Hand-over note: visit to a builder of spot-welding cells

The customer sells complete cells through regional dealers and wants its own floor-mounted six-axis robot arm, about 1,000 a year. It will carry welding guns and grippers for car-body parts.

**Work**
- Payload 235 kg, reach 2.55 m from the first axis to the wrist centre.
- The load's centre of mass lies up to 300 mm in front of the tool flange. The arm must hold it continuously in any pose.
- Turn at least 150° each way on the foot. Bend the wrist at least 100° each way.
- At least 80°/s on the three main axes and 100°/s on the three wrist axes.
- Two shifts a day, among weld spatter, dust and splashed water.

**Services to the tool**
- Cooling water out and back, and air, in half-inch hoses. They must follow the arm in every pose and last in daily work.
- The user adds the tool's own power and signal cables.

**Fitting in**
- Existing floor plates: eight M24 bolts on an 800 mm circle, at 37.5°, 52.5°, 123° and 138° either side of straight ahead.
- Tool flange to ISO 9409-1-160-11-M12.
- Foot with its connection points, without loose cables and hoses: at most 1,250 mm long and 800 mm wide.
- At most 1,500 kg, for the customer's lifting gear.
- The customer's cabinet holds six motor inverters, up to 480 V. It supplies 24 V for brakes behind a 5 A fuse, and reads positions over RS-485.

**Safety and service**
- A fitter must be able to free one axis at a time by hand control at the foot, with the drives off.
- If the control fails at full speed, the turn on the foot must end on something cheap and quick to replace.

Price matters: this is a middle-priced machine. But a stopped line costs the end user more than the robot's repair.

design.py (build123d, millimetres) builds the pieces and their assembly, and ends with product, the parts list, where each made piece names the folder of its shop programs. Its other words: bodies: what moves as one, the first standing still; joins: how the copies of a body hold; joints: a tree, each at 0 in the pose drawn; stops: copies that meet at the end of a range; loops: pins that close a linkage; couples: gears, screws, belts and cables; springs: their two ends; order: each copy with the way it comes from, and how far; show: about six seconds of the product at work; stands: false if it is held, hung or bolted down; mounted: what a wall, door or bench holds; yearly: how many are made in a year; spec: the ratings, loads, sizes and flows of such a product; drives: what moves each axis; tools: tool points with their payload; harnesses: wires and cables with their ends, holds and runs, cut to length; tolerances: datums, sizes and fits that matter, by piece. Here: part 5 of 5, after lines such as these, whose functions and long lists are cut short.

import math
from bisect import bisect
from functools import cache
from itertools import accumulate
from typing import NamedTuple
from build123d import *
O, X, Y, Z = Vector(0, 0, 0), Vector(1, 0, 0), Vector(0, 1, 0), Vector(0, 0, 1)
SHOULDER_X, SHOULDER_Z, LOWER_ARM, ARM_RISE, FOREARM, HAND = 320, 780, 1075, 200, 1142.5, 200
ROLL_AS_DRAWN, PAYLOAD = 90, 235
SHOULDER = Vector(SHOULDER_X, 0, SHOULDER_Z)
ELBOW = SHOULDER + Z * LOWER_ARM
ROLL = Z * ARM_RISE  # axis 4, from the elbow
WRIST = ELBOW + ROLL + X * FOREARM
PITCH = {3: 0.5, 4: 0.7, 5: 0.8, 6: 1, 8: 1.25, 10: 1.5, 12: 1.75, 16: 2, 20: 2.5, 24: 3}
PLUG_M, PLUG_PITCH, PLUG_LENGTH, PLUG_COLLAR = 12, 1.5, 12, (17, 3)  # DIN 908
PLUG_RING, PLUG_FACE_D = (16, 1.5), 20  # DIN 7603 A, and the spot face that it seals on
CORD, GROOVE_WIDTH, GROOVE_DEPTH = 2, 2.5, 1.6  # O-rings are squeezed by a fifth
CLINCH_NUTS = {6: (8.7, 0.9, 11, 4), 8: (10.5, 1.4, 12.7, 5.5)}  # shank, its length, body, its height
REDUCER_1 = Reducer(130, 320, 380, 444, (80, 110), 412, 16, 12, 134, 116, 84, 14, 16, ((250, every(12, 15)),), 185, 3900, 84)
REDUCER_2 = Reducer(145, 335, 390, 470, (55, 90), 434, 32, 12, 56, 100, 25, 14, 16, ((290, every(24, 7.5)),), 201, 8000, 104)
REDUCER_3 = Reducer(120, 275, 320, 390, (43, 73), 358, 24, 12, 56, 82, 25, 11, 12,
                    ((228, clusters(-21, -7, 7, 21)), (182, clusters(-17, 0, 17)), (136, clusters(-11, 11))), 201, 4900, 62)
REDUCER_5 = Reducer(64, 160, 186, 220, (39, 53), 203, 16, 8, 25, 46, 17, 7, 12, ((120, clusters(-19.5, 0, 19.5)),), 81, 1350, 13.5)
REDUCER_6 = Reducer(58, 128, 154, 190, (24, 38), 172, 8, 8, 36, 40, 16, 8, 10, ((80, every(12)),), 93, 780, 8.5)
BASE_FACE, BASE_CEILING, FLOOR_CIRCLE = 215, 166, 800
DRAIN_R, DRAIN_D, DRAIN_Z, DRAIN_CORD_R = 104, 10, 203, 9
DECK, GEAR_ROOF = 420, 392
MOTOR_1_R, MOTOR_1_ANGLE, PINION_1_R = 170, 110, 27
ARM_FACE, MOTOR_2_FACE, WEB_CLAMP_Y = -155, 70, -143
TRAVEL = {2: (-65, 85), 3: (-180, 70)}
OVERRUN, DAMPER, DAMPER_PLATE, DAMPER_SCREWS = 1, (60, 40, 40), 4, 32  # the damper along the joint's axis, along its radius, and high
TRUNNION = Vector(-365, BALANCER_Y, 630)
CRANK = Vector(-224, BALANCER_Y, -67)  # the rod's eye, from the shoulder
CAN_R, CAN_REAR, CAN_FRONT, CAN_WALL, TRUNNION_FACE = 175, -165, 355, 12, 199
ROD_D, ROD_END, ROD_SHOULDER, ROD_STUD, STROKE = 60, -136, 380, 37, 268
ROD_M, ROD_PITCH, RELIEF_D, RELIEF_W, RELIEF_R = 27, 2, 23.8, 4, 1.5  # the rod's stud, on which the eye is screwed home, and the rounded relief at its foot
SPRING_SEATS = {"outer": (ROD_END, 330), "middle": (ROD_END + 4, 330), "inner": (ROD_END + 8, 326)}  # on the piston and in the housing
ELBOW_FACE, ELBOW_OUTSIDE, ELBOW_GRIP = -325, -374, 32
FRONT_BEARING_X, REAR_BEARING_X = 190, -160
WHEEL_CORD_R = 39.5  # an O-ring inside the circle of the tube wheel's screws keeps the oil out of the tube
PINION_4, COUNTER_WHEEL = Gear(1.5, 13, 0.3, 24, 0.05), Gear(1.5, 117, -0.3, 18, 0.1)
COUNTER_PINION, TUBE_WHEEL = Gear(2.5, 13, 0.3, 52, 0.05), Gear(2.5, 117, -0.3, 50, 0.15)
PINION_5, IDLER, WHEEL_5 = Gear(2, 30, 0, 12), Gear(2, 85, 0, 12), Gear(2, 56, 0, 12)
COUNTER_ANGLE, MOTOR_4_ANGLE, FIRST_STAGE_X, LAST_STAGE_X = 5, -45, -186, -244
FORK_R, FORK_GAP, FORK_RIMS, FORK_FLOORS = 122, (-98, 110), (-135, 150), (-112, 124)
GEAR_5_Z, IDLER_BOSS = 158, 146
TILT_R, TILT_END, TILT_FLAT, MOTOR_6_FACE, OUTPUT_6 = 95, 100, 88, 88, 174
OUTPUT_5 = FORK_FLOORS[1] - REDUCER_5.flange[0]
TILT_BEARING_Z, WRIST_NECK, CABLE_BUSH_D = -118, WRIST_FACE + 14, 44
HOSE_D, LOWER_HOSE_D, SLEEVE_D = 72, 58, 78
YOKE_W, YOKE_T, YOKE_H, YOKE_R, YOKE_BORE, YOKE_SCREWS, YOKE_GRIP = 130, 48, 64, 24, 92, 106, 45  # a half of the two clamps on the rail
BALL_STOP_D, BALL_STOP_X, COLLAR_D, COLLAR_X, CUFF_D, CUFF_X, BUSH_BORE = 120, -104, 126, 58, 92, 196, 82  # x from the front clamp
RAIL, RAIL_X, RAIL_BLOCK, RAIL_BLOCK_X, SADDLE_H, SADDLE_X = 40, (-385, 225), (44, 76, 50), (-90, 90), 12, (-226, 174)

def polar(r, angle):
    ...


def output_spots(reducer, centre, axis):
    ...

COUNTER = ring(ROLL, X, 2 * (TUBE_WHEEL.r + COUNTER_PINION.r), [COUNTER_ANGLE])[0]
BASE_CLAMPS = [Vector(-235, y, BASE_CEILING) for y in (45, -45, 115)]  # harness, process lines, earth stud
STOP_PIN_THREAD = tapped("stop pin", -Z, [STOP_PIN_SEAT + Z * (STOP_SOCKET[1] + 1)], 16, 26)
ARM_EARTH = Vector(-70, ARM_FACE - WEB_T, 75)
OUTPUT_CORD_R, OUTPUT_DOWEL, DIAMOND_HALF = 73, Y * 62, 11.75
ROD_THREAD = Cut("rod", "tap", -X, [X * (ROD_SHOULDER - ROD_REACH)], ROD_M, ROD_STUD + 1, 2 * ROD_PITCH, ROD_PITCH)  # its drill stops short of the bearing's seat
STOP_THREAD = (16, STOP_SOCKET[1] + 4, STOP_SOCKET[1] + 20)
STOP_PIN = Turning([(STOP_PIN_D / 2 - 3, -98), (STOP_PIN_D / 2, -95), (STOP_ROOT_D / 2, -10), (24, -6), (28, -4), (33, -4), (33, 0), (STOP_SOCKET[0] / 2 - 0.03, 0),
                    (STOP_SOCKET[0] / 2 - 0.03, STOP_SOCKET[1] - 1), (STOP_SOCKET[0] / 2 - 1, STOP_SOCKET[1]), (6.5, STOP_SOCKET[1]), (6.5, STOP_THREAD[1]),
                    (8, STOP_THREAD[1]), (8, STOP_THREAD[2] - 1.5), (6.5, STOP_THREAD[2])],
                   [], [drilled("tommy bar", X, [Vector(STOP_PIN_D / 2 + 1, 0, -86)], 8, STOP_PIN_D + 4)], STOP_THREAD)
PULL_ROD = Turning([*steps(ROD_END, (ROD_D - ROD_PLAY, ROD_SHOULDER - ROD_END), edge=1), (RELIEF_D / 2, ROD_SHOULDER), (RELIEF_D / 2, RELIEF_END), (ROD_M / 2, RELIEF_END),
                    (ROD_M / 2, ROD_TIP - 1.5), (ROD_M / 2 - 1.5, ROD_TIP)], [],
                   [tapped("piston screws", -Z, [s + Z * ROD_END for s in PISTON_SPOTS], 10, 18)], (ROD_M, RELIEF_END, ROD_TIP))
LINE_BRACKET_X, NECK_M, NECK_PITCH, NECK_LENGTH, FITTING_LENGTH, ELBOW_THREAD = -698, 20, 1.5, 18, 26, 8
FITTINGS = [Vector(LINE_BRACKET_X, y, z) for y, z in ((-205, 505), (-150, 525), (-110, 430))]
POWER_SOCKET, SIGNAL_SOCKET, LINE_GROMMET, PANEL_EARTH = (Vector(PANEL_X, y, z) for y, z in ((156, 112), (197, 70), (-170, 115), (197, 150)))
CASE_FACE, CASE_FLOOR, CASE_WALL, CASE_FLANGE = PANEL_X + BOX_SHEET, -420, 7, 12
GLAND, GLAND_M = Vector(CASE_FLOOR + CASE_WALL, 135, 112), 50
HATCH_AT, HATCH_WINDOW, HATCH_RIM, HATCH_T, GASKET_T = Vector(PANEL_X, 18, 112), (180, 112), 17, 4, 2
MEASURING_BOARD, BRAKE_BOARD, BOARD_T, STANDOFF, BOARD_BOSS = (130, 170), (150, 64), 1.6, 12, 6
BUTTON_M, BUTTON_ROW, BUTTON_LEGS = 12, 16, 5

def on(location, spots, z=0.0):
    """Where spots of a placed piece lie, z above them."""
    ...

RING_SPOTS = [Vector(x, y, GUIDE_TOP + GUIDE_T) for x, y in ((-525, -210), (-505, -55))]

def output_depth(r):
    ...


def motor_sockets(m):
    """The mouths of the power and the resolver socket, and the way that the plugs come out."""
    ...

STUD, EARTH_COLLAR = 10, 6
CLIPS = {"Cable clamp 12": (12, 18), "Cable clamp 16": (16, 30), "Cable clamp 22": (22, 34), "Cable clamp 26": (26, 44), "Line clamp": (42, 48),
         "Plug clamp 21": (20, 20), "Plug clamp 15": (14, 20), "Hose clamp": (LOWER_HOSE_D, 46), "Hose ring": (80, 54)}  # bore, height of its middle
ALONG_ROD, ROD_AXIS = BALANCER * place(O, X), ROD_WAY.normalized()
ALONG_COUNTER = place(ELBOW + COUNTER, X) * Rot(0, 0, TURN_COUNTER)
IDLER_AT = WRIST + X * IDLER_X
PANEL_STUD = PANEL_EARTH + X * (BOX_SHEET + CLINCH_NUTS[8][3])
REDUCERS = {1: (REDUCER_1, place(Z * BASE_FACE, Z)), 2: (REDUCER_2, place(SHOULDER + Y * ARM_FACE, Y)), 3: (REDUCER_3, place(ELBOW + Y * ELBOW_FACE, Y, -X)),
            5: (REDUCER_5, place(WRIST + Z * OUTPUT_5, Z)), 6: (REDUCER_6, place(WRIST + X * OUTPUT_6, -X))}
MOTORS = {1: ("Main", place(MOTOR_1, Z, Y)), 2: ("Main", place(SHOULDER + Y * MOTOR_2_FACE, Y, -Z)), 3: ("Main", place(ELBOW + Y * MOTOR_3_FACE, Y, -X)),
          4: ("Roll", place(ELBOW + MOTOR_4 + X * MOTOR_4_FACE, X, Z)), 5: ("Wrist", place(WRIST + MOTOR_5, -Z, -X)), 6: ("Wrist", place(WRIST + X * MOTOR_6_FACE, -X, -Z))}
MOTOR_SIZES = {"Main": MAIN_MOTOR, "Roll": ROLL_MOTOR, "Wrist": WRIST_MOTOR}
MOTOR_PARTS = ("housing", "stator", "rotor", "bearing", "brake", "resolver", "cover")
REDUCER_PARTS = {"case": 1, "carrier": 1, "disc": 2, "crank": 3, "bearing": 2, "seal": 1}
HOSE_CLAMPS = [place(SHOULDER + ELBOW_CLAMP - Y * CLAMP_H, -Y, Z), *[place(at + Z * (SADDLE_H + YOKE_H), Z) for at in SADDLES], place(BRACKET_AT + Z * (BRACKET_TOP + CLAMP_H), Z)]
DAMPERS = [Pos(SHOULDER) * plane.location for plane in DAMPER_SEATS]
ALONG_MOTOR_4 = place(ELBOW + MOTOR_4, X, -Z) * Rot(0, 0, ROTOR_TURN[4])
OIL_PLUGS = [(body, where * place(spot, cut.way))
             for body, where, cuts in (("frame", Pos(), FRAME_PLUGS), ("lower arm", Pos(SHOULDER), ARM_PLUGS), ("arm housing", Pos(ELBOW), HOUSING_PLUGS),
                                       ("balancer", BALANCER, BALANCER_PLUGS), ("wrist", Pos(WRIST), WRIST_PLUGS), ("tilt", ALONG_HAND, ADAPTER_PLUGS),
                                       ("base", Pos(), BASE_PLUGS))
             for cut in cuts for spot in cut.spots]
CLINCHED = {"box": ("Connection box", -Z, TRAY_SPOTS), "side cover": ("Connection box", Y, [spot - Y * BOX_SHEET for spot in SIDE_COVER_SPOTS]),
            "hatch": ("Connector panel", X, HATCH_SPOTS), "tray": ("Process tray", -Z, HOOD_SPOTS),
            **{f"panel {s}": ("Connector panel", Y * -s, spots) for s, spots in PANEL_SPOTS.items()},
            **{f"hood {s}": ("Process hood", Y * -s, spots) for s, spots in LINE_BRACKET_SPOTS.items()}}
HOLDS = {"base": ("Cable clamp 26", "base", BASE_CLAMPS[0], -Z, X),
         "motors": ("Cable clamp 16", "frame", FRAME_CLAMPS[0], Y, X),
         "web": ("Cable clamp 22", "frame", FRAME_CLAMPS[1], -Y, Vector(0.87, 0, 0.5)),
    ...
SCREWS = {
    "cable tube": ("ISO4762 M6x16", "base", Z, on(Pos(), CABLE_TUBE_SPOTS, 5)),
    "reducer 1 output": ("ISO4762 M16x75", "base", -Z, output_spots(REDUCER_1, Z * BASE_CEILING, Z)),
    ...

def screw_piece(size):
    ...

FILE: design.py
# ---------------------------------------------------------------- the product
ORANGE, IRON, SHEET, CAST_ALU, BAR_ALU, GEAR_STEEL = "#f2761a paint", "ductile iron", "mild steel S235", "aluminium A356", "aluminium 6061-T6", "case-hardening steel 16MnCr5"
ALLOY = "alloy steel 42CrMo4"
MADE = {**dict.fromkeys(["Base", "Frame", "Lower arm", "Arm housing", "Arm tube", "Wrist housing", "Tilt housing", "Balancer housing", "Guide sleeve", "Rod eye"], (IRON, ORANGE)),
        **dict.fromkeys(["Gear cover", "Gear lid", "Cable lid"], (CAST_ALU, ORANGE)),
        **dict.fromkeys(["Tilt cap", "End cap", "Motor adapter"], (BAR_ALU, ORANGE)),
        **dict.fromkeys(["Tube wheel", "Countershaft", "Counter wheel", "Roll pinion", "Bend pinion", "Idler", "Bend wheel"], (GEAR_STEEL, "steel")),
        **dict.fromkeys(["Eye pin", "Idler stud", "Journal", "Motor plate", "Piston", "Eccentric sleeve"], ("steel C45", "blackened steel")),
        "Stop pin": (ALLOY, ORANGE), "Trunnion pin": ("steel C45", ORANGE), "Hose guide": ("structural steel S355", "#cfd0cc paint"),
        **dict.fromkeys(["Outer spring", "Middle spring", "Inner spring"], ("spring steel", "blackened steel")),
        **dict.fromkeys(["End plate", "Line bracket"], (SHEET, ORANGE)),
        **dict.fromkeys(["Connection box", "Side cover", "Connector panel", "Hatch"], (SHEET, "#cfd0cc paint")),
        **dict.fromkeys(["Rail foot", "Rail bracket", "Rail block", "Saddle", "Clamp half", "Button guard"], (BAR_ALU, "aluminium")),
        "Rail clamp half": (CAST_ALU, "aluminium"), "Board case": (CAST_ALU, "aluminium"), "Hatch gasket": ("rubber EPDM", "black rubber"), "Liner": ("acetal (POM)", "black plastic"),
        "Rail": (BAR_ALU, "#787c82 paint"), "Flange bracket": (CAST_ALU, "aluminium"), "Arm plate": (SHEET, "#737a86 paint"),
        "Process tray": (SHEET, "#12172a paint"), "Process hood": (SHEET, "#9490e0 paint"), "Cable tube": ("structural steel S355", "blackened steel"),
        "Pull rod": (ALLOY, "chrome"), "Tool flange": (ALLOY, "#3a1424 paint"),
        "Measuring board": ("FR4", "green"), "Brake board": ("FR4", "green")}

REDUCER_NAMES = {k: f"cycloidal reducer {r.flange_d} mm, {r.rated} N m, ratio {r.ratio}" for k, (r, _) in REDUCERS.items()}
MOTOR_NAMES = {size: f"AC servomotor 480 V {rating} with resolver, shaft seal and 24 V brake"
               for size, rating in (("Main", "5.5 kW 46 N m"), ("Roll", "3 kW 18 N m"), ("Wrist", "2.2 kW 11 N m"))}
PLUG_NAME = "screw plug DIN 908 M12x1.5 with a captive copper sealing ring"
REDUCER_SHARES = {"case": 0.33, "carrier": 0.38, "disc": 0.08, "crank": 0.025, "bearing": 0.025, "seal": 0.002}  # of a unit's mass
MOTOR_SHARES = {"housing": 0.2, "stator": 0.41, "rotor": 0.22, "bearing": 0.009, "brake": 0.11, "resolver": 0.015, "cover": 0.025}
LOOKS = {"seal": "black rubber", "stator": "copper", "brake": "blackened steel", "resolver": "brass", "case": ORANGE, "housing": ORANGE, "cover": ORANGE}


def bought(name, finish="steel", **more):
    return {"bought": name, "finish": finish, **more}


def thread(male, m, start, end, pitch=0):
    return {"male": male, "d": m, "pitch": pitch or PITCH[m], "from": start, "to": end}


def numbered(piece, count, first=1):
    return [f"{piece}-{k}" for k in range(first, first + count)]


def screw_copies(label):
    size = SCREWS[label][0]
    earlier = list(SCREWS.values())[:list(SCREWS).index(label)]
    return numbered(screw_piece(size), len(SCREWS[label][3]), 1 + sum(len(spots) for s, _, _, spots in earlier if s == size))


def clip_copy(label):
    piece = HOLDS[label][0]
    return f"{piece}-{[k for k, hold in HOLDS.items() if hold[0] == piece].index(label) + 1}"


def nut_copies(label):
    labels = [name for name, (*_, spots) in CLINCHED.items() for _ in spots]
    return numbered("Clinch nut M6", labels.count(label), labels.index(label) + 1)


def reducer_copies(axis, *parts):
    return [copy for part in parts or REDUCER_PARTS for copy in numbered(f"Reducer {axis} {part}", REDUCER_PARTS.get(part, 1))]


def motor_copies(axis, *parts):
    size = MOTORS[axis][0]
    k = [a for a, (s, _) in MOTORS.items() if s == size].index(axis)
    return [copy for part in parts or MOTOR_PARTS for n in [2 if part == "bearing" else 1] for copy in numbered(f"{size} motor {part}", n, n * k + 1)]


def rings(name, k=1):
    return [f"{name} bearing {ring_name} ring-{k}" for ring_name in ("inner", "outer")]


PIECES = {name: {"folder": name.lower().replace(" ", "_"), "material": material, "finish": finish} for name, (material, finish) in MADE.items()}
for k, (r, _) in REDUCERS.items():
    PIECES |= {f"Reducer {k} {part}": bought(REDUCER_NAMES[k], LOOKS.get(part, "steel"), grams=round(1000 * r.kg * REDUCER_SHARES[part])) for part in REDUCER_PARTS}
    PIECES[f"Reducer {k} input"] = bought(REDUCER_NAMES[k], material="steel")
    PIECES[f"Reducer {k} O-ring"] = bought(f"ORING {r.body_d - 3.2:g}x{CORD}", "black rubber", material="rubber NBR")
    if r is not REDUCER_5:
        PIECES[f"Reducer {k} carrier"]["threads"] = [thread(False, r.out_m, spot, spot + Z * output_depth(r)) for spot in output_spots(r, O, Z)]
for size, m in MOTOR_SIZES.items():
    PIECES |= {f"{size} motor {part}": bought(MOTOR_NAMES[size], LOOKS.get(part, "steel"), grams=round(1000 * m.kg * MOTOR_SHARES[part])) for part in MOTOR_PARTS}
    PIECES[f"{size} motor O-ring"] = bought(f"ORING {m.pilot - 3.2:g}x{CORD}", "black rubber", material="rubber NBR")
PIECES["Wrist motor housing"]["finish"] = "#b5b565 paint"
PIECES |= {f"{name} bearing {part} ring": bought(sold) for part in ("inner", "outer")
           for name, sold in (("Front", "taper roller bearing 32928"), ("Rear", "taper roller bearing 32924"), ("Counter", "cylindrical roller bearing NJ205 C4"), ("Idler", "BEARING 6004"),
                              ("Support", "sealed ball bearing 61916 C4"), *((name, "sealed spherical roller bearing BS2-2207-2RS, 35x72x28") for name in ("Eye", "Trunnion")),
                              *((name, REDUCER_NAMES[1]) for name in ("Upper centre", "Lower centre")))}
PIECES |= {screw_piece(size): bought(size, "zinc steel" if "7380" in size else "blackened steel") for size, *_ in SCREWS.values()}
PIECES |= {name: bought(f"rubber-lined steel cable clamp {d} mm on an M8 stud", "blackened steel", material="steel", threads=[thread(True, 8, O, Z * -STUD)]) for name, (d, _) in CLIPS.items()}
PIECES |= {f"{name} seal": bought(f"shaft seal {size}", "black rubber", material="rubber NBR") for name, size in (("Centre", "130x160x12"), ("Front", "160x190x10"), ("Rear", "80x100x10"), ("Rod", "60x70x7"))}
PIECES |= {f"{name} O-ring": bought(sold, "black rubber", material="rubber NBR")
           for name, sold in (("Tube", f"ORING {REDUCER_1.bore - 3.2:g}x{CORD}"), ("Output", f"ORING {2 * OUTPUT_CORD_R - CORD:g}x{CORD}"),
                              ("Drain", f"ORING {2 * DRAIN_CORD_R - CORD:g}x{CORD}"), ("Wheel", f"ORING {2 * WHEEL_CORD_R - CORD:g}x{CORD}"),
                              *((name, f"O-ring of {CORD} mm cord, spliced to the {name.lower()}'s groove") for name in ("Cover", "Lid", "Plate", "Case")))}
PIECES |= {
    "Reducer 1 centre gear": bought(REDUCER_NAMES[1], material="steel"),
    "Damper": bought("polyurethane block buffer 60x40x40, 95 Shore A, on a steel plate", "black rubber", material="TPU"),
    "Key": bought("parallel key DIN 6885 A 8x7x20"), "Dowel": bought("ISO2338 8x20"), "Cross pin": bought("ISO2338 4x28"),
    "Rod bush": bought("bronze bush 60x70x40", "bronze", material="phosphor bronze"), "Eye spacer": bought("spacer ring 35.2x44x10", material="steel"),
    "Preload shim": bought("ground shim ring 120.5x134x2, from a set graded in steps of 0.02", material="steel"), "Idler spacer": bought("spacer ring 20.2x26x12", material="steel"),
    "Clinch nut M6": bought("CLINCH M6", "zinc steel"), "Nylon nut": bought("ISO7040 M8", "zinc steel"),
    "Clinch nut M8": bought("self-clinching nut M8", "zinc steel", material="steel", threads=[thread(False, 8, Z * CLINCH_NUTS[8][3], Z * -CLINCH_NUTS[8][1])]),
    "Oil plug": bought(PLUG_NAME, "blackened steel", threads=[thread(True, PLUG_M, Z * PLUG_RING[1], Z * (PLUG_RING[1] - PLUG_LENGTH), PLUG_PITCH)]),
    "Sealing ring": bought(PLUG_NAME, "copper", material="copper"), "Washer": bought("large washer ISO 7093 for M8", "zinc steel", material="steel"),
    "Standoff": bought("brass pillar M3 x 12, male and female", "brass", threads=[thread(True, 3, Z * -STANDOFF, Z * (-STANDOFF - 4)), thread(False, 3, O, Z * -7)]),
    "Brake button": bought("sealed panel push button 12 mm, IP67, 24 V 2 A, with solder legs", "black plastic", grams=6,
                           threads=[thread(True, BUTTON_M, Z * 3, Z * (STANDOFF + HATCH_T), 0.75)]),
    "Button nut": bought("panel nut M12x0.75", "brass", material="brass C360", threads=[thread(False, BUTTON_M, O, Z * 2.5, 0.75)]),
    "Power socket": bought("heavy-duty modular bulkhead connector 24 B with gasket, 12 poles 690 V 40 A and 20 poles 500 V 16 A", "aluminium", grams=420),
    "Cable gland": bought("split cable gland M50x1.5, IP67, with a multi-hole insert", "black plastic", material="PA6", threads=[thread(True, GLAND_M, O, Z * (-CASE_WALL - 7), NECK_PITCH)]),
    "Gland nut": bought("lock nut M50x1.5", "black plastic", material="PA6", threads=[thread(False, GLAND_M, O, Z * 5, NECK_PITCH)]),
    "Supply elbow": bought("swivel elbow M20x1.5 with a hose tail", "brass", material="brass C360", threads=[thread(False, NECK_M, O, Z * ELBOW_THREAD, NECK_PITCH)]),
    "Signal socket": bought("M17 bulkhead connector with seal, 4 poles", "zinc steel", grams=45, threads=[thread(True, NECK_M, O, Z * -NECK_LENGTH, NECK_PITCH)]),
    "Cable bush": bought("split cable bush 15 mm for a 44 mm bore", "black rubber", material="rubber NBR"),
    "Hose sleeve": bought(f"split clamp sleeve {SLEEVE_D} mm for a {HOSE_D} mm hose", "black rubber", material="rubber NBR"),
    "Rail sleeve": bought(f"split clamp sleeve {YOKE_BORE} mm for a {HOSE_D} mm hose", "black rubber", material="rubber NBR"),
    "Ball bush": bought(f"ball bush with collar for a {YOKE_BORE} mm hose clamp", "#d8d8c8 plastic", material="PA6"),
    "Ball stop": bought(f"stop ring for a {HOSE_D} mm hose", "black rubber", material="rubber NBR"),
    "Hose cuff": bought(f"straight anti-kink cuff for a {HOSE_D} mm hose", "black rubber", material="rubber NBR"),
    "Hose ring": {**PIECES["Hose ring"], "bought": f"steel guide ring {CLIPS['Hose ring'][0]} mm on an M8 stud"},
    "Diamond pin": bought(f"hardened diamond locating pin 8x{2 * DIAMOND_HALF}", material="steel"),
    "Earth stud": bought("earth stud M8 to M6, nut with toothed lock washer", "brass", material="brass C360", threads=[thread(True, 8, O, Z * -STUD)]),
    "Grommet": bought("grommet 48 mm for a 60 mm hole", "black rubber", material="rubber EPDM"),
    "Hose fitting": bought("self-sealing bulkhead hose fitting M20x1.5", "brass", material="brass C360", threads=[thread(True, NECK_M, O, Z * -NECK_LENGTH, NECK_PITCH)]),
    "Lock nut": bought("lock nut M20x1.5", "brass", material="brass C360", threads=[thread(False, NECK_M, O, Z * 5, NECK_PITCH)])}
for name, (m, start, end), pitch in (("Stop pin", STOP_PIN.thread, 0), ("Pull rod", PULL_ROD.thread, ROD_PITCH)):
    PIECES[name]["threads"] = [thread(True, m, Z * start, Z * end, pitch)]
for name, cut in (("Frame", STOP_PIN_THREAD), ("Rod eye", ROD_THREAD)):
    PIECES[name]["threads"] = [thread(False, cut.d, cut.spots[0], cut.spots[0] - cut.way * cut.depth, cut.pitch)]

FIXED_MOTOR = [part for part in (*MOTOR_PARTS, "O-ring") if part != "rotor"]
CASE, CARRIER = ("case", "bearing", "seal", "O-ring"), ("carrier", "disc", "crank")
BODIES = {
    "base": ["Base-1"],
    "frame": ["Frame-1", "Centre seal-1", "Stop pin-1", "Hose guide-1", *numbered("Trunnion pin", 2), *reducer_copies(1, *CASE), *reducer_copies(2, *CASE),
              *numbered("Trunnion bearing inner ring", 2), rings("Upper centre")[0], *motor_copies(1, *FIXED_MOTOR), *motor_copies(2, *FIXED_MOTOR)],
    "lower arm": ["Lower arm-1", "Eye pin-1", rings("Eye")[0], "Arm plate-1", *numbered("Eye spacer", 2), *numbered("Damper", 4), *numbered("Clamp half", 2), "Hose sleeve-1",
                  "Earth stud-2", "Clinch nut M8-1", *numbered("Nylon nut", 2), *numbered("Washer", 4), *reducer_copies(2, *CARRIER), *reducer_copies(3, *CARRIER)],
    "arm housing": ["Arm housing-1", "Gear cover-1", "Front seal-1", "Rear seal-1", rings("Front")[1], rings("Rear")[1], *numbered("Counter bearing outer ring", 2), *numbered("Dowel", 2),
                    "Cover O-ring-1", "Rail foot-1", "Rail bracket-1", "Rail-1", *numbered("Rail block", 2), *numbered("Saddle", 2), *numbered("Rail clamp half", 4),
                    "Rail sleeve-1", "Ball bush-1", "Ball stop-1", "Hose cuff-1", *reducer_copies(3, *CASE),
                    *numbered("Eccentric sleeve", 2), *motor_copies(3, *FIXED_MOTOR), *motor_copies(4, *FIXED_MOTOR)],
    "wrist": ["Arm tube-1", "Tube wheel-1", rings("Front")[0], rings("Rear")[0], "Dowel-3", "Wrist housing-1", "Gear lid-1", "Cable lid-1", "Motor plate-1", "Idler stud-1",
              "Liner-1", "Cable bush-1", "Preload shim-1", "Wheel O-ring-1", "Lid O-ring-1", "Plate O-ring-1", "Idler spacer-1", rings("Idler")[0], rings("Support")[1],
              *reducer_copies(5, *CASE), *motor_copies(5, *FIXED_MOTOR)],
    "tilt": ["Tilt housing-1", "Journal-1", "Diamond pin-1", rings("Support")[0], "Tilt cap-1", "Motor adapter-1", "Output O-ring-1",
             "Flange bracket-1", "Hose sleeve-2", *numbered("Clamp half", 2, 3),
             *reducer_copies(5, *CARRIER), *reducer_copies(6, *CASE), *motor_copies(6, *FIXED_MOTOR)],
    "flange": ["Tool flange-1", *reducer_copies(6, *CARRIER)],
    "balancer": ["Balancer housing-1", "End plate-1", "End cap-1", "Guide sleeve-1", "Rod seal-1", "Outer spring-1", "Middle spring-1", "Inner spring-1", *numbered("Rod bush", 2),
                 *numbered("Trunnion bearing outer ring", 2)],
    "rod": ["Pull rod-1", "Piston-1", "Rod eye-1", rings("Eye")[1]],
    **{f"rotor {k}": [*motor_copies(k, "rotor"), {4: "Roll pinion-1", 5: "Bend pinion-1"}.get(k, f"Reducer {k} input-1")] for k in MOTORS},
    "centre gear": ["Reducer 1 centre gear-1", rings("Upper centre")[1], rings("Lower centre")[0]],
    "countershaft": ["Countershaft-1", "Counter wheel-1", "Key-1", *numbered("Counter bearing inner ring", 2)],
    "idler": ["Idler-1", rings("Idler")[1]],
    "input 5": ["Reducer 5 input-1", "Bend wheel-1"]}
BODIES["rotor 4"].append("Cross pin-1")
for label, (_, body, _, _) in SCREWS.items():
    BODIES[body] += screw_copies(label)
for label, (_, body, *_) in HOLDS.items():
    BODIES[body].append(clip_copy(label))
for k, (body, _) in enumerate(OIL_PLUGS, 1):
    BODIES[body] += [f"Oil plug-{k}", f"Sealing ring-{k}"]


def hinge(name, parent, child, at, axis, *travel):
    return {"name": name, "type": "hinge", "on": parent, "moves": child, "at": at, "axis": axis, **({"range": travel} if travel else {})}


JOINTS = [
    hinge("axis 1", "base", "frame", Z * (BASE_FACE + REDUCER_1.length / 2), Z, -170, 170),
    hinge("axis 2", "frame", "lower arm", SHOULDER + Y * (ARM_FACE + REDUCER_2.length / 2), Y, *TRAVEL[2]),
    hinge("axis 3", "lower arm", "arm housing", ELBOW + Y * (ELBOW_FACE + REDUCER_3.length / 2), Y, *TRAVEL[3]),
    hinge("axis 4", "arm housing", "wrist", ELBOW + ROLL + X * FRONT_BEARING_X, X, -300 - ROLL_AS_DRAWN, 300 - ROLL_AS_DRAWN),
    hinge("axis 5", "wrist", "tilt", WRIST, Z, -120, 120),
    hinge("axis 6", "tilt", "flange", WRIST + X * (OUTPUT_6 - REDUCER_6.length / 2), X, -360, 360),
    hinge("trunnion", "frame", "balancer", TRUNNION, Y),
    {"name": "stroke", "type": "slide", "on": "balancer", "moves": "rod", "at": TRUNNION + ROD_AXIS * CAN_FRONT, "axis": ROD_AXIS, "range": [CAN_REAR - ROD_END + 25, STROKE]},
    *[hinge(f"rotor {k}", SCREWS[f"motor {k}"][1], f"rotor {k}", where.position, axis) for (k, (_, where)), axis in zip(MOTORS.items(), (Z, Y, Y, X, Z, X))],
    hinge("centre gear", "frame", "centre gear", Z * (GEAR_ROOF - 20), Z),
    hinge("countershaft", "arm housing", "countershaft", ELBOW + COUNTER + X * FIRST_STAGE_X, X),
    hinge("idler", "wrist", "idler", IDLER_AT + Z * GEAR_5_Z, Z),
    hinge("input 5", "wrist", "input 5", WRIST + Z * FORK_FLOORS[1], Z)]


def geared(follows, drive, follower, driver, *between):
    return {"follows": follows, "drive": drive, "ratio": -driver.teeth / follower.teeth, "between": between}


def unit(follows, axis, ratio, *parts):
    return {"follows": follows, "drive": f"axis {axis}", "ratio": ratio, "between": [f"Reducer {axis} {part}-1" for part in parts], "unit": True}


COUPLES = [
    unit("centre gear", 1, REDUCER_1.ratio * PINION_1_R / (MOTOR_1_R - PINION_1_R), "centre gear", "crank"),
    unit("rotor 1", 1, -REDUCER_1.ratio, "input", "centre gear"),
    unit("rotor 2", 2, REDUCER_2.ratio, "input", "crank"),
    unit("rotor 3", 3, -REDUCER_3.ratio, "input", "crank"),
    geared("countershaft", "axis 4", COUNTER_PINION, TUBE_WHEEL, "Countershaft-1", "Tube wheel-1"),
    geared("rotor 4", "countershaft", PINION_4, COUNTER_WHEEL, "Roll pinion-1", "Counter wheel-1"),
    unit("input 5", 5, REDUCER_5.ratio, "input", "crank"),
    geared("idler", "input 5", IDLER, WHEEL_5, "Idler-1", "Bend wheel-1"),
    geared("rotor 5", "idler", PINION_5, IDLER, "Bend pinion-1", "Idler-1"),
    unit("rotor 6", 6, REDUCER_6.ratio, "input", "crank")]

JOINS = [*[[a, b, "press"] for a, b in (
    ("Rod seal-1", "Guide sleeve-1"), ("Centre seal-1", "Frame-1"), ("Front seal-1", "Arm housing-1"), ("Rear seal-1", "Gear cover-1"),
    *zip(rings("Front") + rings("Rear"), ["Arm tube-1", "Arm housing-1"] * 2),
    *zip(rings("Counter", 1) + rings("Counter", 2), ("Countershaft-1", "Eccentric sleeve-1", "Countershaft-1", "Eccentric sleeve-2")),
    (rings("Idler")[1], "Idler-1"), (rings("Eye")[1], "Rod eye-1"), *zip(rings("Support"), ("Journal-1", "Wrist housing-1")),
    (rings("Upper centre")[0], "Frame-1"), ("Liner-1", "Tube wheel-1"), ("Cable bush-1", "Wrist housing-1"),
    ("Cross pin-1", "Roll pinion-1"), ("Bend wheel-1", "Reducer 5 input-1"), ("Counter wheel-1", "Countershaft-1"),
    *zip(numbered("Dowel", 3), ("Arm housing-1", "Arm housing-1", "Arm tube-1")), ("Diamond pin-1", "Tilt housing-1"), ("Ball stop-1", "Ball bush-1"), ("Hose cuff-1", "Ball bush-1"),
    *[(bush, "Guide sleeve-1") for bush in numbered("Rod bush", 2)], *[(outer, "Balancer housing-1") for outer in numbered("Trunnion bearing outer ring", 2)],
    *[(nut, f"{sheet}-1") for label, (sheet, *_) in CLINCHED.items() for nut in nut_copies(label)], *zip(numbered("Clinch nut M8", 2), ("Arm plate-1", "Connector panel-1")),
    *[BODIES[f"rotor {k}"][1::-1] for k in MOTORS])],
    ["Flange bracket-1", "Reducer 6 case-1", "clamp"],
    *[[copy, "Brake board-1", "solder"] for copy in numbered("Brake button", 6)]]


def put(copies, way=None, travel=0):
    return {"put": [copies] if isinstance(copies, str) else copies, **({"from": way, "travel": travel} if travel else {})}


def group(name, *work):
    return {"group": name, "steps": work}


def screwed(*labels, past=5):
    return [put(screw_copies(label), SCREWS[label][2], int(SCREWS[label][0].split("x")[1]) + past) for label in labels]


def clipped(*labels):
    return [put(clip_copy(label), HOLDS[label][3], STUD + 2) for label in labels]


def nutted(*labels):
    return [put(nut_copies(label), CLINCHED[label][1], 6) for label in labels]


def plugged(body):
    return [put([f"Oil plug-{k}", f"Sealing ring-{k}"], Plane(where).z_dir, 16) for k, (b, where) in enumerate(OIL_PLUGS, 1) if b == body]


def fit_reducer(axis, way, *more):
    name = f"reducer {axis}"
    return [group(name, put([*reducer_copies(axis), *more]), put(reducer_copies(axis, "O-ring"), -way, 60)), put("@" + name, way, 110), *screwed(name + " case")]

def fit_motor(axis):
    name, way = f"motor {axis}", SCREWS[f"motor {axis}"][2]
    _, gear, *pin = BODIES[f"rotor {axis}"]
    return [group(name, put(motor_copies(axis)), put(motor_copies(axis, "O-ring"), -way, 60), put(gear, -way, 70), *[put(copy, Plane(ALONG_MOTOR_4).x_dir, 30) for copy in pin]),
            put("@" + name, way, 100), *screwed(name, past=MOTOR_SIZES[MOTORS[axis][0]].length)]


ORDER = [
    put("Base-1"), put("Cable tube-1", Z, 60), *screwed("cable tube"), put("Tube O-ring-1", Z, 190), *clipped("base", "lines"), put("Earth stud-1", -Z, 12),
    put("Drain O-ring-1", Z, 5), *plugged("base"),
    group("box", put("Connection box-1"), *nutted("box", "side cover")), put("@box", Z, 220), *screwed("box"),
    group("frame", put("Frame-1"), *plugged("frame"), *clipped("motors", "web"), put("Centre seal-1", -Z, 90),
          *fit_reducer(1, -Z, "Reducer 1 centre gear-1", *rings("Upper centre"), *rings("Lower centre"))),
    put("@frame", Z, 220), *screwed("reducer 1 output"), {"put": ["Stop pin-1"], "path": [Z * -(STOP_THREAD[2] + 3), X * 200]},
    *fit_motor(1), *fit_reducer(2, -Y), *fit_motor(2),
    group("lower arm", put("Lower arm-1"), *clipped("window"), *plugged("lower arm"),
          *[step for k, where in enumerate(DAMPERS, 1) for step in (put(f"Damper-{k}", Plane(where).z_dir, 20), *screwed(f"damper {k}", past=DAMPER[2]))]),
    put("@lower arm", -Y, 80), *screwed("reducer 2 output", past=260), *clipped("pocket"), put("Earth stud-2", -Y, 12),
    group("upper arm", put("Arm housing-1"), *plugged("arm housing"), *clipped("elbow"), put(numbered("Dowel", 2), -X, 20),
          put(rings("Front"), X, 60), put("Front seal-1", X, 20), put("Arm tube-1", X, 440), put(rings("Rear"), -X, 120), put("Dowel-3", X, 20),
          put("Eccentric sleeve-2", -X, 110), *screwed("front eccentric"),
          put("Preload shim-1", -X, 30),
          # The tube wheel lies between the countershaft's wheel and its rear bearing, so the two go in meshed
          group("last stage", put("Countershaft-1"), put(rings("Counter", 1), -X, 25), put("Key-1", Plane(ALONG_COUNTER).x_dir, 15), put("Counter wheel-1", X, 50), put(rings("Counter", 2), X, 25),
                group("tube wheel", put("Tube wheel-1"), put("Wheel O-ring-1", X, 25)), put("@tube wheel", (ROLL - COUNTER).normalized(), 100)),
          put("@last stage", -X, 100), *screwed("tube wheel", past=40),
          group("gear cover", put("Gear cover-1"), put("Rear seal-1", X, 30), put("Eccentric sleeve-1", X, 20), *screwed("rear eccentric"), put("Cover O-ring-1", X, 5), *clipped("cover")),
          put("@gear cover", -X, 50), *screwed("gear cover"), put("Liner-1", X, 910),
          *fit_reducer(3, -Y), *fit_motor(3), *fit_motor(4)),
    put("@upper arm", Y, 200), *screwed("reducer 3 output"),
    group("wrist", put("Wrist housing-1"), *plugged("wrist"), *clipped("cheek", "wrist power", "wrist signal"),
          group("tilt", put("Tilt housing-1"), put("Diamond pin-1", Z, 15), put("Output O-ring-1", Z, 5),
                group("drive 6", put("Motor adapter-1"), *plugged("tilt"), *fit_motor(6)), put("@drive 6", X, 240), *fit_reducer(6, X),
                put("Flange bracket-1", X, 45), *screwed("pinch"), put("Tool flange-1", X, 40), *screwed("reducer 6 output"), put("Tilt cap-1", -X, 40), *screwed("tilt cap")),
          put("@tilt", X, 280), group("journal", put("Journal-1"), put(rings("Support"), Z, 40)), put("@journal", -Z, 60), *screwed("journal"), *clipped("journal"),
          *fit_reducer(5, Z, "Reducer 5 input-1"), *screwed("reducer 5 output"),
          group("drive 5", put("Motor plate-1"), put("Plate O-ring-1", -Z, 5), *fit_motor(5)), put("@drive 5", Z, 260), *screwed("motor plate"), put("Bend wheel-1", Z, 20),
          group("idler", put("Idler-1"), put(rings("Idler"), -Z, 20)), put("Idler spacer-1", Z, 20), put("@idler", Z, 20), put("Idler stud-1", Z, 40), *screwed("idler"),
          group("gear lid", put("Gear lid-1"), put("Lid O-ring-1", -Z, 5)), put("@gear lid", Z, 30), *screwed("gear lid")),
    put("@wrist", X, 30), *[put(copy, -X, 60) for copy in screw_copies("wrist")],
    # A press holds the springs' 9.3 kN of preload, through the end plate's hole, until the eye pin is in; it is left out
    group("balancer", put("Balancer housing-1"), *plugged("balancer"), put(rings("Trunnion", 1), -Y, 30), put(rings("Trunnion", 2), Y, 30),
          group("guide", put("Guide sleeve-1"), put("Rod bush-1", -ROD_AXIS, 50), put("Rod bush-2", ROD_AXIS, 50), put("Rod seal-1", ROD_AXIS, 10)),
          put("@guide", ROD_AXIS, 240), *screwed("guide sleeve"),
          put(["Outer spring-1", "Middle spring-1", "Inner spring-1"], -ROD_AXIS, 520),
          group("rod", put("Pull rod-1"), put("Piston-1", -ROD_AXIS, 30), *screwed("piston")), put("@rod", -ROD_AXIS, 600),
          put("End plate-1", -ROD_AXIS, 20), *screwed("end plate"),
          group("eye", put("Rod eye-1"), put(rings("Eye"), -Y, 40)), put("@eye", ROD_AXIS, 40), *screwed("rod lock"),
          put("Eye spacer-1", -Y, 20), put("Eye spacer-2", Y, 20)),
    put("@balancer", -ROD_AXIS, 650), put("Trunnion pin-1", -Y, 75), put("Trunnion pin-2", Y, 75), *screwed("outer trunnion", "inner trunnion"), put("Eye pin-1", -Y, 110),
    *screwed("pin lock", past=24), put("End cap-1", -ROD_AXIS, 20), *screwed("end cap"),
    group("board case", put("Board case-1"), put(numbered("Standoff", 5), -X, 8), put("Measuring board-1", -X, 190), *screwed("measuring board"),
          put("Cable gland-1", X, 20), put("Gland nut-1", -X, 20), put("Case O-ring-1", -X, 5)),
    group("panel", put("Connector panel-1"), *nutted("panel 1", "panel -1", "hatch"), put("Clinch nut M8-2", X, 6), put("Earth stud-3", X, 12), put("Grommet-1", -X, 15),
          put("Power socket-1", -X, 20), *screwed("socket"), put("Signal socket-1", -X, 30), put("Lock nut-1", X, 20), put("@board case", X, 50), *screwed("board case")),
    put("@panel", -X, 240), *screwed("panel"), put("Side cover-1", -Y, 10), *screwed("side cover"),
    group("hatch", put("Hatch-1"), put(numbered("Brake button", 6), -X, 20), put(numbered("Button nut", 6), X, 15), put(numbered("Standoff", 5, 6), X, 8),
          put("Brake board-1", X, 10), *screwed("brake board"), put("Button guard-1", -X, 10), *screwed("guard"), put("Hatch gasket-1", X, 30)),
    put("@hatch", -X, 45), *screwed("hatch"),
    group("tray", put("Process tray-1"), *nutted("tray")), put("@tray", Z, 10), *screwed("tray"),
    group("hood", put("Process hood-1"), *nutted("hood 1", "hood -1")), put("@hood", -X, 220), *screwed("hood"),
    # The harness's four plugs have passed the wrist's open neck. Only now is the bush closed round it, and pushed home through the hand hole under the cable lid
    {"put": ["Cable bush-1"], "path": [X * 110, Z * -170]}, put("Cable lid-1", -Z, 50), *screwed("cable lid"),
    group("line bracket", put("Line bracket-1"), put(numbered("Hose fitting", 3), -X, 40), put(numbered("Lock nut", 3, 2), X, 30), put(numbered("Supply elbow", 3), X, 15)),
    put("@line bracket", -X, 80), *screwed("line bracket 1", "line bracket -1"),
    put("Hose guide-1", -Y, 30), *screwed("hose guide"), group("arm plate", put("Arm plate-1"), put("Clinch nut M8-1", Y, 6)),
    put("@arm plate", -Y, 30), put(numbered("Washer", 4), -Y, 5), *screwed("arm plate"), *clipped("guide", "inner ring", "outer ring", "strap"),
    put("Rail foot-1", Z, 30), *screwed("rail foot", past=20), put("Rail bracket-1", Z, 30), *screwed("rail bracket", past=20), put("Rail-1", Z, 40),
    put(numbered("Rail block", 2), Z, 50), *screwed("rail blocks"), put(numbered("Saddle", 2), Z, 50), *screwed("saddles 1", "saddles -1"),
    put("Clamp half-1", -Y, 20), put(["Rail clamp half-1", "Rail clamp half-3", "Clamp half-3"], Z, 20), put("Hose sleeve-1", -Y, 60), put(["Hose sleeve-2", "Rail sleeve-1"], Z, 80),
    group("cuff", put("Ball bush-1"), put("Ball stop-1", -X, 50), put("Hose cuff-1", X, 80)), put("@cuff", Z, 80),
    put("Clamp half-2", -Y, 50), put(["Rail clamp half-2", "Rail clamp half-4", "Clamp half-4"], Z, 70), *screwed("elbow clamp", "flange clamp"), *screwed("rail clamps", past=25),
    put(numbered("Nylon nut", 2), Y, 15)]

# Supplies, all from the controller's cabinet:
#   motors     three phases, to 480 V, from one inverter each, which limits the current: 18 A (axes 1 to 3), 6 A (axis 4), 4.5 A (axes 5 and 6),
#              and 2.5 times that for seconds; four pins of the power socket each, U, V, W and earth: 1 to 12 are its 40 A contacts, the rest 16 A
#   earth      to the six motors, and so to the links that carry them; pin 25 to the stud in the base, pin 29 to that in the lower arm,
#              pin 30 to that on the connector panel, which is bare under the sockets, the board case and the hatch's screws
#   brakes     24 V, 4 A, behind the cabinet's 5 A fuse, from the brake contactor (RELEASE, pin 27) through the brake board's diodes; its buttons take +24V (pin 26; 0 V on 28)
#   resolvers  excited and read by the measuring board, which takes 24 V, 0.5 A and the RS-485 link from the signal socket, and earths their screens
# The stop buttons, at the cabinet and the pendant, drop the brake contactor; the motors brake and hold until the springs have applied
# all six brakes, 40 ms later, and then the motor contactors drop.
LINK_NETS, BRAKE_NETS = ("+24V", "GND", "A", "B"), ("+24V", "RELEASE", "GND")
BRAKE_AMPS = {"Main": 0.8, "Roll": 0.6, "Wrist": 0.5}
MOTOR_LEADS = {"Main": ("4 mm2 PTFE", 18, "M23 6", "M17 8"), "Roll": ("1.5 mm2", 6, "M23 6", "M17 8"), "Wrist": ("1 mm2", 4.5, "M17 6", "M12 8")}  # wire, amps, plugs
RESOLVER_PLUGS = {k: Vector(48, 24 * (3.5 - k), 0) for k in MOTORS}


def resolver_nets(axis):
    return "EXC1", "EXC2", f"SIN{axis}", "VREF", f"COS{axis}", "VREF", "GND"


def motor_ends(axis):
    size, where = MOTORS[axis]
    *mouths, way = motor_sockets(MOTOR_SIZES[size])
    return {f"{name} {axis}": {"on": motor_copies(axis, "cover")[0], "by": plug, "at": at, "out": on(where, [way])[0] - where.position, "row": Plane(where).y_dir,
                               **{4: {"exit": -X}, 6: {"by": "lead"}}.get(axis, {})}
            for name, plug, at in zip(("motor", "resolver"), MOTOR_LEADS[size][2:], on(where, mouths))}


def motor_wires(axis, to, start=None):
    """To the six pins of one end; from those of another, or from the power socket and the brake board."""
    size = MOTORS[axis][0]
    wire, amps = MOTOR_LEADS[size][:2]
    kinds = [*((f"{phase}{axis}", wire, colour, amps) for phase, colour in zip("UVW", ("brown", "black", "grey"))), ("PE", wire, "green-yellow", 0),
             (f"BRAKE{axis}", "0.5 mm2", "red", BRAKE_AMPS[size]), ("GND", "0.5 mm2", "blue", BRAKE_AMPS[size])]
    sources = [*(f"power.{4 * axis - 3 + k}" for k in range(4)), f"brakes.{axis}", f"brakes.{axis + 6}"]
    return [[net, f"{start}.{pin}" if start else source, f"{to}.{pin}", f"{section} flex 600 V {colour}", load]
            for pin, (source, (net, section, colour, load)) in enumerate(zip(sources, kinds), 1)]


def cores(nets, amps):
    return [[net, str(pin), str(pin), colour, amps] for pin, (net, colour) in enumerate(zip(nets, ("white", "brown", "green", "yellow", "grey", "pink", "screen")), 1)]


def resolver_cable(axis, start, to):
    return {"kind": "6x0.14 screened twisted-pair robot cable 600 V", "d": 5, "from": start, "to": to, "cores": cores(resolver_nets(axis), 0.05)}


def in_wrist(*spots):
    return [WRIST + Vector(spot) for spot in spots]


def clamped(*labels):
    return {label: {"by": clip_copy(label), "at": foot + way * CLIPS[piece][1], "along": along} for label in labels for piece, _, foot, way, along in [HOLDS[label]]}


def breakout(at, along):
    return {"at": at, "along": along}


def covered(cover, *via):
    return {"via": via, "cover": cover}


# The arm's harness runs in a closed polyurethane sleeve. It ends at motor 5 and, for motor 6, at two sealed plugs under the cable lid:
# an M17 power plug, rated 630 V, for phases, earth and brake, and a screened M12 plug for the resolver
WRIST_PLUG_PAIRS = {label: {"body": "wrist", "by": plug, "at": hold["at"], "row": Y}
                    for (label, hold), plug in zip(clamped("wrist power", "wrist signal").items(), MOTOR_LEADS["Wrist"][2:])}


def wrist_ends(out, other):
    return {label: {**plug, "out": out, "mates": f"{other}.{label}"} for label, plug in WRIST_PLUG_PAIRS.items()}


ARM_HARNESS = {
    "name": "Arm", "after": "@panel",
    "ends": {"power": {"on": "Power socket-1", "by": "heavy-duty 32", "amps": 40, "at": POWER_SOCKET + X * 14, "out": X, "row": Z, "fitted_in_place": True},
             "earth": {"on": "Earth stud-1", "by": "ring M6", "at": BASE_CLAMPS[2] - Z * EARTH_COLLAR, "out": -X, "row": -Z},
             "arm earth": {"on": "Earth stud-2", "by": "ring M6", "at": SHOULDER + ARM_EARTH - Y * EARTH_COLLAR, "out": (0.3, 0, 1), "row": -Y},
             "panel earth": {"on": "Earth stud-3", "by": "ring M6", "at": PANEL_STUD + X * EARTH_COLLAR, "out": -Z, "row": X},
             "brake supply": {"board": "Brake board-1", "ref": "J1"}, "brakes": {"board": "Brake board-1", "ref": "J2"},
             **{f"input {k}": {"board": "Measuring board-1", "ref": f"J{k + 1}", "keyed": "numbered sleeves"} for k in MOTORS},
             **{name: end for k in range(1, 6) for name, end in motor_ends(k).items()},
             **wrist_ends(-X, "Hand")},
    "holds": {**clamped("base", "motors", "web", "pocket", "window", "elbow", "cover"),
              "gland": {"by": "Cable gland-1", "at": GLAND + X * 14, "along": X},
              "neck": {"by": "Cable bush-1", "at": WRIST + X * (WRIST_NECK + 8), "along": X, "after": "Cable bush-1"},
              "box": breakout(GLAND - X * 35, X), "tunnel": breakout((-345, 115, 114), (1, -0.8, 0)), "brake leads": breakout((-545, -20, 75), -Y),
              "fork 1": breakout((10, 400, 640), (-1, 0, 1)), "fork 2": breakout((320, 340, 520), Y), "fork 3": breakout((60, 100, 1840), Y),
              "fork 4": breakout((290, 215, 2140), X), "fork 5": breakout(WRIST + X * (WRIST_NECK + 30), X)},
    "runs": [covered("ties", "power", 95, "box"), ["panel earth", 190, (-560, 200, 105), (-500, 175, 105), "box"], ["box", 49, "gland"],
             covered("ties", "brake leads", 230, (-530, 80, 75), "box"), ["brake supply", 200, (-520, -55, 95), (-520, 30, 100), "brake leads"], ["brakes", 150, (-525, -55, 95), (-535, -5, 100), "brake leads"],
             *[[f"input {k}", 130 + 25 * k, (-505, 40 + spot.Y, 155), "box"] for k, spot in RESOLVER_PLUGS.items()],
             covered("sleeve", "gland", 60, "tunnel", 140, "base"), ["tunnel", 122, "earth"],
             covered("sleeve", "base", 800, (-80, 42, 110), (0, 35, 200), (5, 35, 420), (40, 80, 550), "motors"),
             covered("sleeve", "motors", 520, (235, 160, 560), (190, 310, 550), "fork 1"), covered("sleeve", "motors", 350, (280, 170, 550), "fork 2"),
             covered("sleeve", "base", 985, (-90, 20, 100), (25, -10, 200), (25, -10, 400), (80, -30, 485), (165, -75, 490), (240, -160, 440), "web"),
             covered("sleeve", "web", 625, (405, -235, 490), (400, -335, 580), (378, -335, 685), (370, -240, 780), "pocket"),
             covered("sleeve", "pocket", 625, (365, -250, 1000), (335, -275, 1180), (320, -215, 1320), "window"), ["pocket", 235, (320, -208, 945), "arm earth"],
             covered("sleeve", "window", 765, (310, -150, 1540), (230, -100, 1580), (160, -125, 1650), "elbow"),
             covered("sleeve", "elbow", 335, (100, -90, 1830), "fork 3"),
             covered("sleeve", "elbow", 780, (110, -70, 1840), (125, 80, 1860), (205, 130, 1900), (232, 136, 2000), (236, 150, 2100), "fork 4"),
             covered("sleeve", "elbow", 360, (110, -125, 1810), (30, -40, 1830), "cover"),
             covered("sleeve", "cover", 1110, (-18, 10, 2020), (52, 0, 2055), (500, 0, 2050), "neck", 22, "fork 5"),
             covered("sleeve", "fork 5", 228, *in_wrist((-434, -6, -35), (-415, -10, -90), (-375, -17, -126)), "wrist power"),
             ["fork 5", 240, *in_wrist((-434, 6, -35), (-415, 10, -90), (-375, 17, -126)), "wrist signal"],
             *[["fork 5", 175, *in_wrist((-430, 8 * s, 8), (-390, 12 * s, 30), (-350, 10 * s, 30)), f"{name} 5"] for name, s in (("motor", -1), ("resolver", 1))],
             *[covered("sleeve", f"fork {k}", length, f"motor {k}") for k, length in zip(MOTORS, (150, 120, 115, 155))],
             *[[f"fork {k}", length, f"resolver {k}"] for k, length in zip(MOTORS, (165, 135, 135, 160))]],
    "wires": [*[wire for k in MOTORS for wire in motor_wires(k, f"motor {k}" if k < 6 else "wrist power")],
              *[["PE", f"power.{pin}", f"{end}.1", "4 mm2 flex 600 V green-yellow"] for pin, end in ((25, "earth"), (29, "arm earth"), (30, "panel earth"))],
              *[[net, f"power.{26 + k}", f"brake supply.{k + 1}", f"1 mm2 flex 600 V {colour}", 4] for k, (net, colour) in enumerate(zip(BRAKE_NETS, ("red", "orange", "blue")))]],
    "cables": [resolver_cable(k, f"input {k}", f"resolver {k}" if k < 6 else "wrist signal") for k in MOTORS]}

# Motor 6 comes with its leads, which are drawn out through the journal. They cross axis 5 in a flat spiral that winds and unwinds under the cable lid
HAND_HARNESS = {
    "name": "Hand", "after": clip_copy("journal"),
    "ends": {**motor_ends(6), **wrist_ends(X, "Arm")},
    "holds": {**clamped("cheek", "journal"), "fork 6": breakout(*in_wrist((-35, 0, -70)), X)},
    "runs": [["motor 6", 58, "fork 6"], ["resolver 6", 58, "fork 6"],
             covered("sleeve", "fork 6", 150, *in_wrist((-5, -8, -90), (12, -8, -120), (30, 15, -138)), "journal"),
             covered("sleeve", "journal", 540, *in_wrist(*((*polar(36 + 0.11 * angle, 90 + angle), -142) for angle in range(45, 361, 45)), (-80, 45, -135)), "cheek"),
             covered("sleeve", "cheek", 73, "wrist power"), ["cheek", 84, "wrist signal"]],
    "wires": motor_wires(6, "motor 6", "wrist power"),
    "cables": [resolver_cable(6, "wrist signal", "resolver 6")]}

LINK_HARNESS = {
    "name": "Link", "after": "@board case",
    "ends": {"socket": {"on": "Signal socket-1", "by": "lead", "at": SIGNAL_SOCKET + X * NECK_LENGTH, "out": X}, "board": {"board": "Measuring board-1", "ref": "J1"}},
    "runs": [covered("twisted", "socket", 230, (-540, 185, 55), (-500, 100, 55), "board")],
    "wires": [[net, f"socket.{pin}", f"board.{pin}", f"0.25 mm2 {colour}", amps] for net, pin, _, colour, amps in cores(LINK_NETS, 0.5)]}

# Cooling water in and out, and air, for the tool. A tool's own power and signal cables, and their terminals in the process box, are the user's
# The lines run in a smooth, supple polyurethane sleeve, whose free lengths follow axes 1 to 5 over their whole ranges.
# They end on the flange bracket
LINES = {"water in": "blue", "water out": "green", "air": "red"}
CUFF_GRIP = CUFF_X - 20
ARM_LEAN, FLANGE_LEAN = Vector(0.1, 0.15, 1), Vector(1, 0, -0.25).normalized()  # the hose leans so in the rubber sleeves of its clamps
HOSE_PACKAGE = {
    "name": "Hose package", "after": "@cuff",
    "ends": {**{name: {"on": f"Hose fitting-{k + 1}", "by": "fitting", "at": FITTINGS[k] - X * FITTING_LENGTH, "out": -X} for k, name in enumerate(LINES)},
             "gun": {"by": "open", "body": "tilt", "at": HOSE_CLAMPS[3].position + FLANGE_LEAN * 60, "out": -FLANGE_LEAN}},
    "holds": {**clamped("lines", "guide", "strap"),
              **{label: {"by": copy, "at": where.position + X * x, "along": along}
                 for (label, copy, x, along), where in zip((("arm clamp", "Hose sleeve-1", 0, ARM_LEAN), ("rear clamp", "Rail sleeve-1", 0, X),
                                                            ("front clamp", "Hose cuff-1", CUFF_GRIP, X), ("flange clamp", "Hose sleeve-2", 0, FLANGE_LEAN)), HOSE_CLAMPS)},
              "inlet": breakout(LINE_GROMMET - X * 50, X), "bare": breakout((318, -550, 1291), (-0.45, -0.4, 1))},
    "runs": [["water in", 645, (-827, -200, 488), (-887, -200, 388), (-865, -200, 270), (-770, -185, 150), "inlet"],
             ["water out", 625, (-800, -150, 510), (-865, -150, 426), (-860, -150, 300), (-770, -160, 160), "inlet"],
             ["air", 525, (-800, -115, 415), (-850, -125, 335), (-825, -130, 220), "inlet"],
             ["inlet", 465, (-560, -170, 115), (-400, -110, 115), "lines"],
             covered("red braid", "lines", 1530, (-110, -40, 100), (-25, -15, 200), (-25, -15, 420), (-5, 0, 720), (-90, 30, 900), (-280, 75, 910), "guide"),
             covered(f"sleeve {LOWER_HOSE_D - 2}", "guide", 1860, *(spot + Z * CLIPS["Hose ring"][1] for spot in RING_SPOTS[::-1]), (-540, -330, 925), (-500, -440, 925), (-390, -470, 920),
                     (-230, -450, 890), (-60, -410, 820), (110, -370, 700), (300, -370, 650), (410, -400, 830), (380, -485, 1120), "bare"),
             ["bare", 274, "strap", 328, "arm clamp"],
             covered(f"sleeve {HOSE_D - 2}", "arm clamp", 1260, (190, -560, 2025), (150, -500, 2180), (150, -380, 2310), (120, -200, 2380), (-60, -100, 2380), (-260, -50, 2370),
                     (-270, 30, 2368), (-100, 20, 2360), "rear clamp", SADDLE_X[1] - SADDLE_X[0] + CUFF_GRIP, "front clamp"),
             covered(f"grey sleeve {HOSE_D - 2}", "front clamp", 1790, (770, -80, 2280), (850, -170, 2190), (990, -220, 2120), (1160, -250, 2090), (1330, -290, 2100),
                     (1400, -270, 2200), (1350, -200, 2330), (1330, -110, 2450), (1480, -15, 2470), "flange clamp"),
             ["flange clamp", 60, "gun"]],
    "cables": [{"kind": f"{colour} PU hose", "d": 19, "from": name, "to": "gun"} for name, colour in LINES.items()]}
HARNESSES = [ARM_HARNESS, HAND_HARNESS, LINK_HARNESS, HOSE_PACKAGE]

# Joint torques, rated and peak (N m), and speed (degrees a second): the lesser of the reducer's rating and the motor's torque through the gearing.
# Axis 2 works hardest near 45 degrees: with the load 300 off the flange it bears 10,700 N m, of which the balancer takes 3,000.
DRIVES = {1: (3900, 9700, 100), 2: (7800, 19500, 90), 3: (4900, 12200, 90), 4: (1380, 3300, 170), 5: (1350, 3300, 120), 6: (780, 1900, 190)}


def pose(*angles):
    return {f"axis {k + 1}": angle for k, angle in enumerate(angles)}


product = {
    "name": "Six-axis industrial robot, 235 kg, 2.55 m",
    "yearly": 1000,
    "pieces": PIECES,
    "bodies": BODIES,
    "joins": JOINS,
    "joints": JOINTS,
    "couples": COUPLES,
    "loops": [{"between": ["rod", "lower arm"], "at": SHOULDER + CRANK, "axis": Y}],
    "stops": [{"joint": "stroke", "at": CAN_REAR - ROD_END + 25, "between": ["Piston-1", "End plate-1"]}, {"joint": "stroke", "at": STROKE, "between": ["Piston-1", "Guide sleeve-1"]}],
    "springs": [{"copy": f"{which.title()} spring-1", "from": ["rod", TRUNNION + ROD_AXIS * start], "to": ["balancer", TRUNNION + ROD_AXIS * end]}
                for which, (start, end) in SPRING_SEATS.items()],
    "drives": [{"joint": f"axis {k}", "by": motor_copies(k, "stator", "rotor"), "rated": rated, "peak": peak, "speed": speed, "brake": True} for k, (rated, peak, speed) in DRIVES.items()],
    "tools": [{"on": "Tool flange-1", "at": WRIST + X * HAND, "payload_kg": PAYLOAD}],
    "harnesses": HARNESSES,
    "tolerances": {"together": [["Arm housing", "Gear cover"]],  # their dowel holes are reamed with the cover screwed on, and the two stay a pair
                   # The jig for the diamond pin's hole is centred in the pilot of reducer 5
                   "Tilt housing": {"datums": [Vector(30, 0, OUTPUT_5), Vector(REDUCER_5.carrier_d / 2, 0, OUTPUT_5 + 0.5)],
                                    "features": [{"at": OUTPUT_DOWEL + Z * (OUTPUT_5 - 5), "position": 0.07}]}},
    "order": ORDER,
    "show": [{"move": pose(-40, 30, 5, -90, 55, 60), "seconds": 1.4}, {"move": pose(-20, -10, -15, -90, 70, 90), "seconds": 1},
             {"move": pose(70, -30, 5, -50, 40, 20), "seconds": 1.4}, {"move": pose(95, 48, -25, -90, 67, 120), "seconds": 1.4},
             {"move": pose(0, 0, 0, 0, 0, 0), "seconds": 1.6}],
    "stands": False,
    "mounted": ["Base-1"],
    "spec": {"grams": 1360000, "volts": 480, "mates": [["Tool flange-1", "PCD 160"], ["Base-1", "PCD 800"]],
             "loads": [{"on": "Tool flange-1", "newtons": round(9.81 * PAYLOAD), "way": -Z, "at": WRIST + X * HAND}]}}
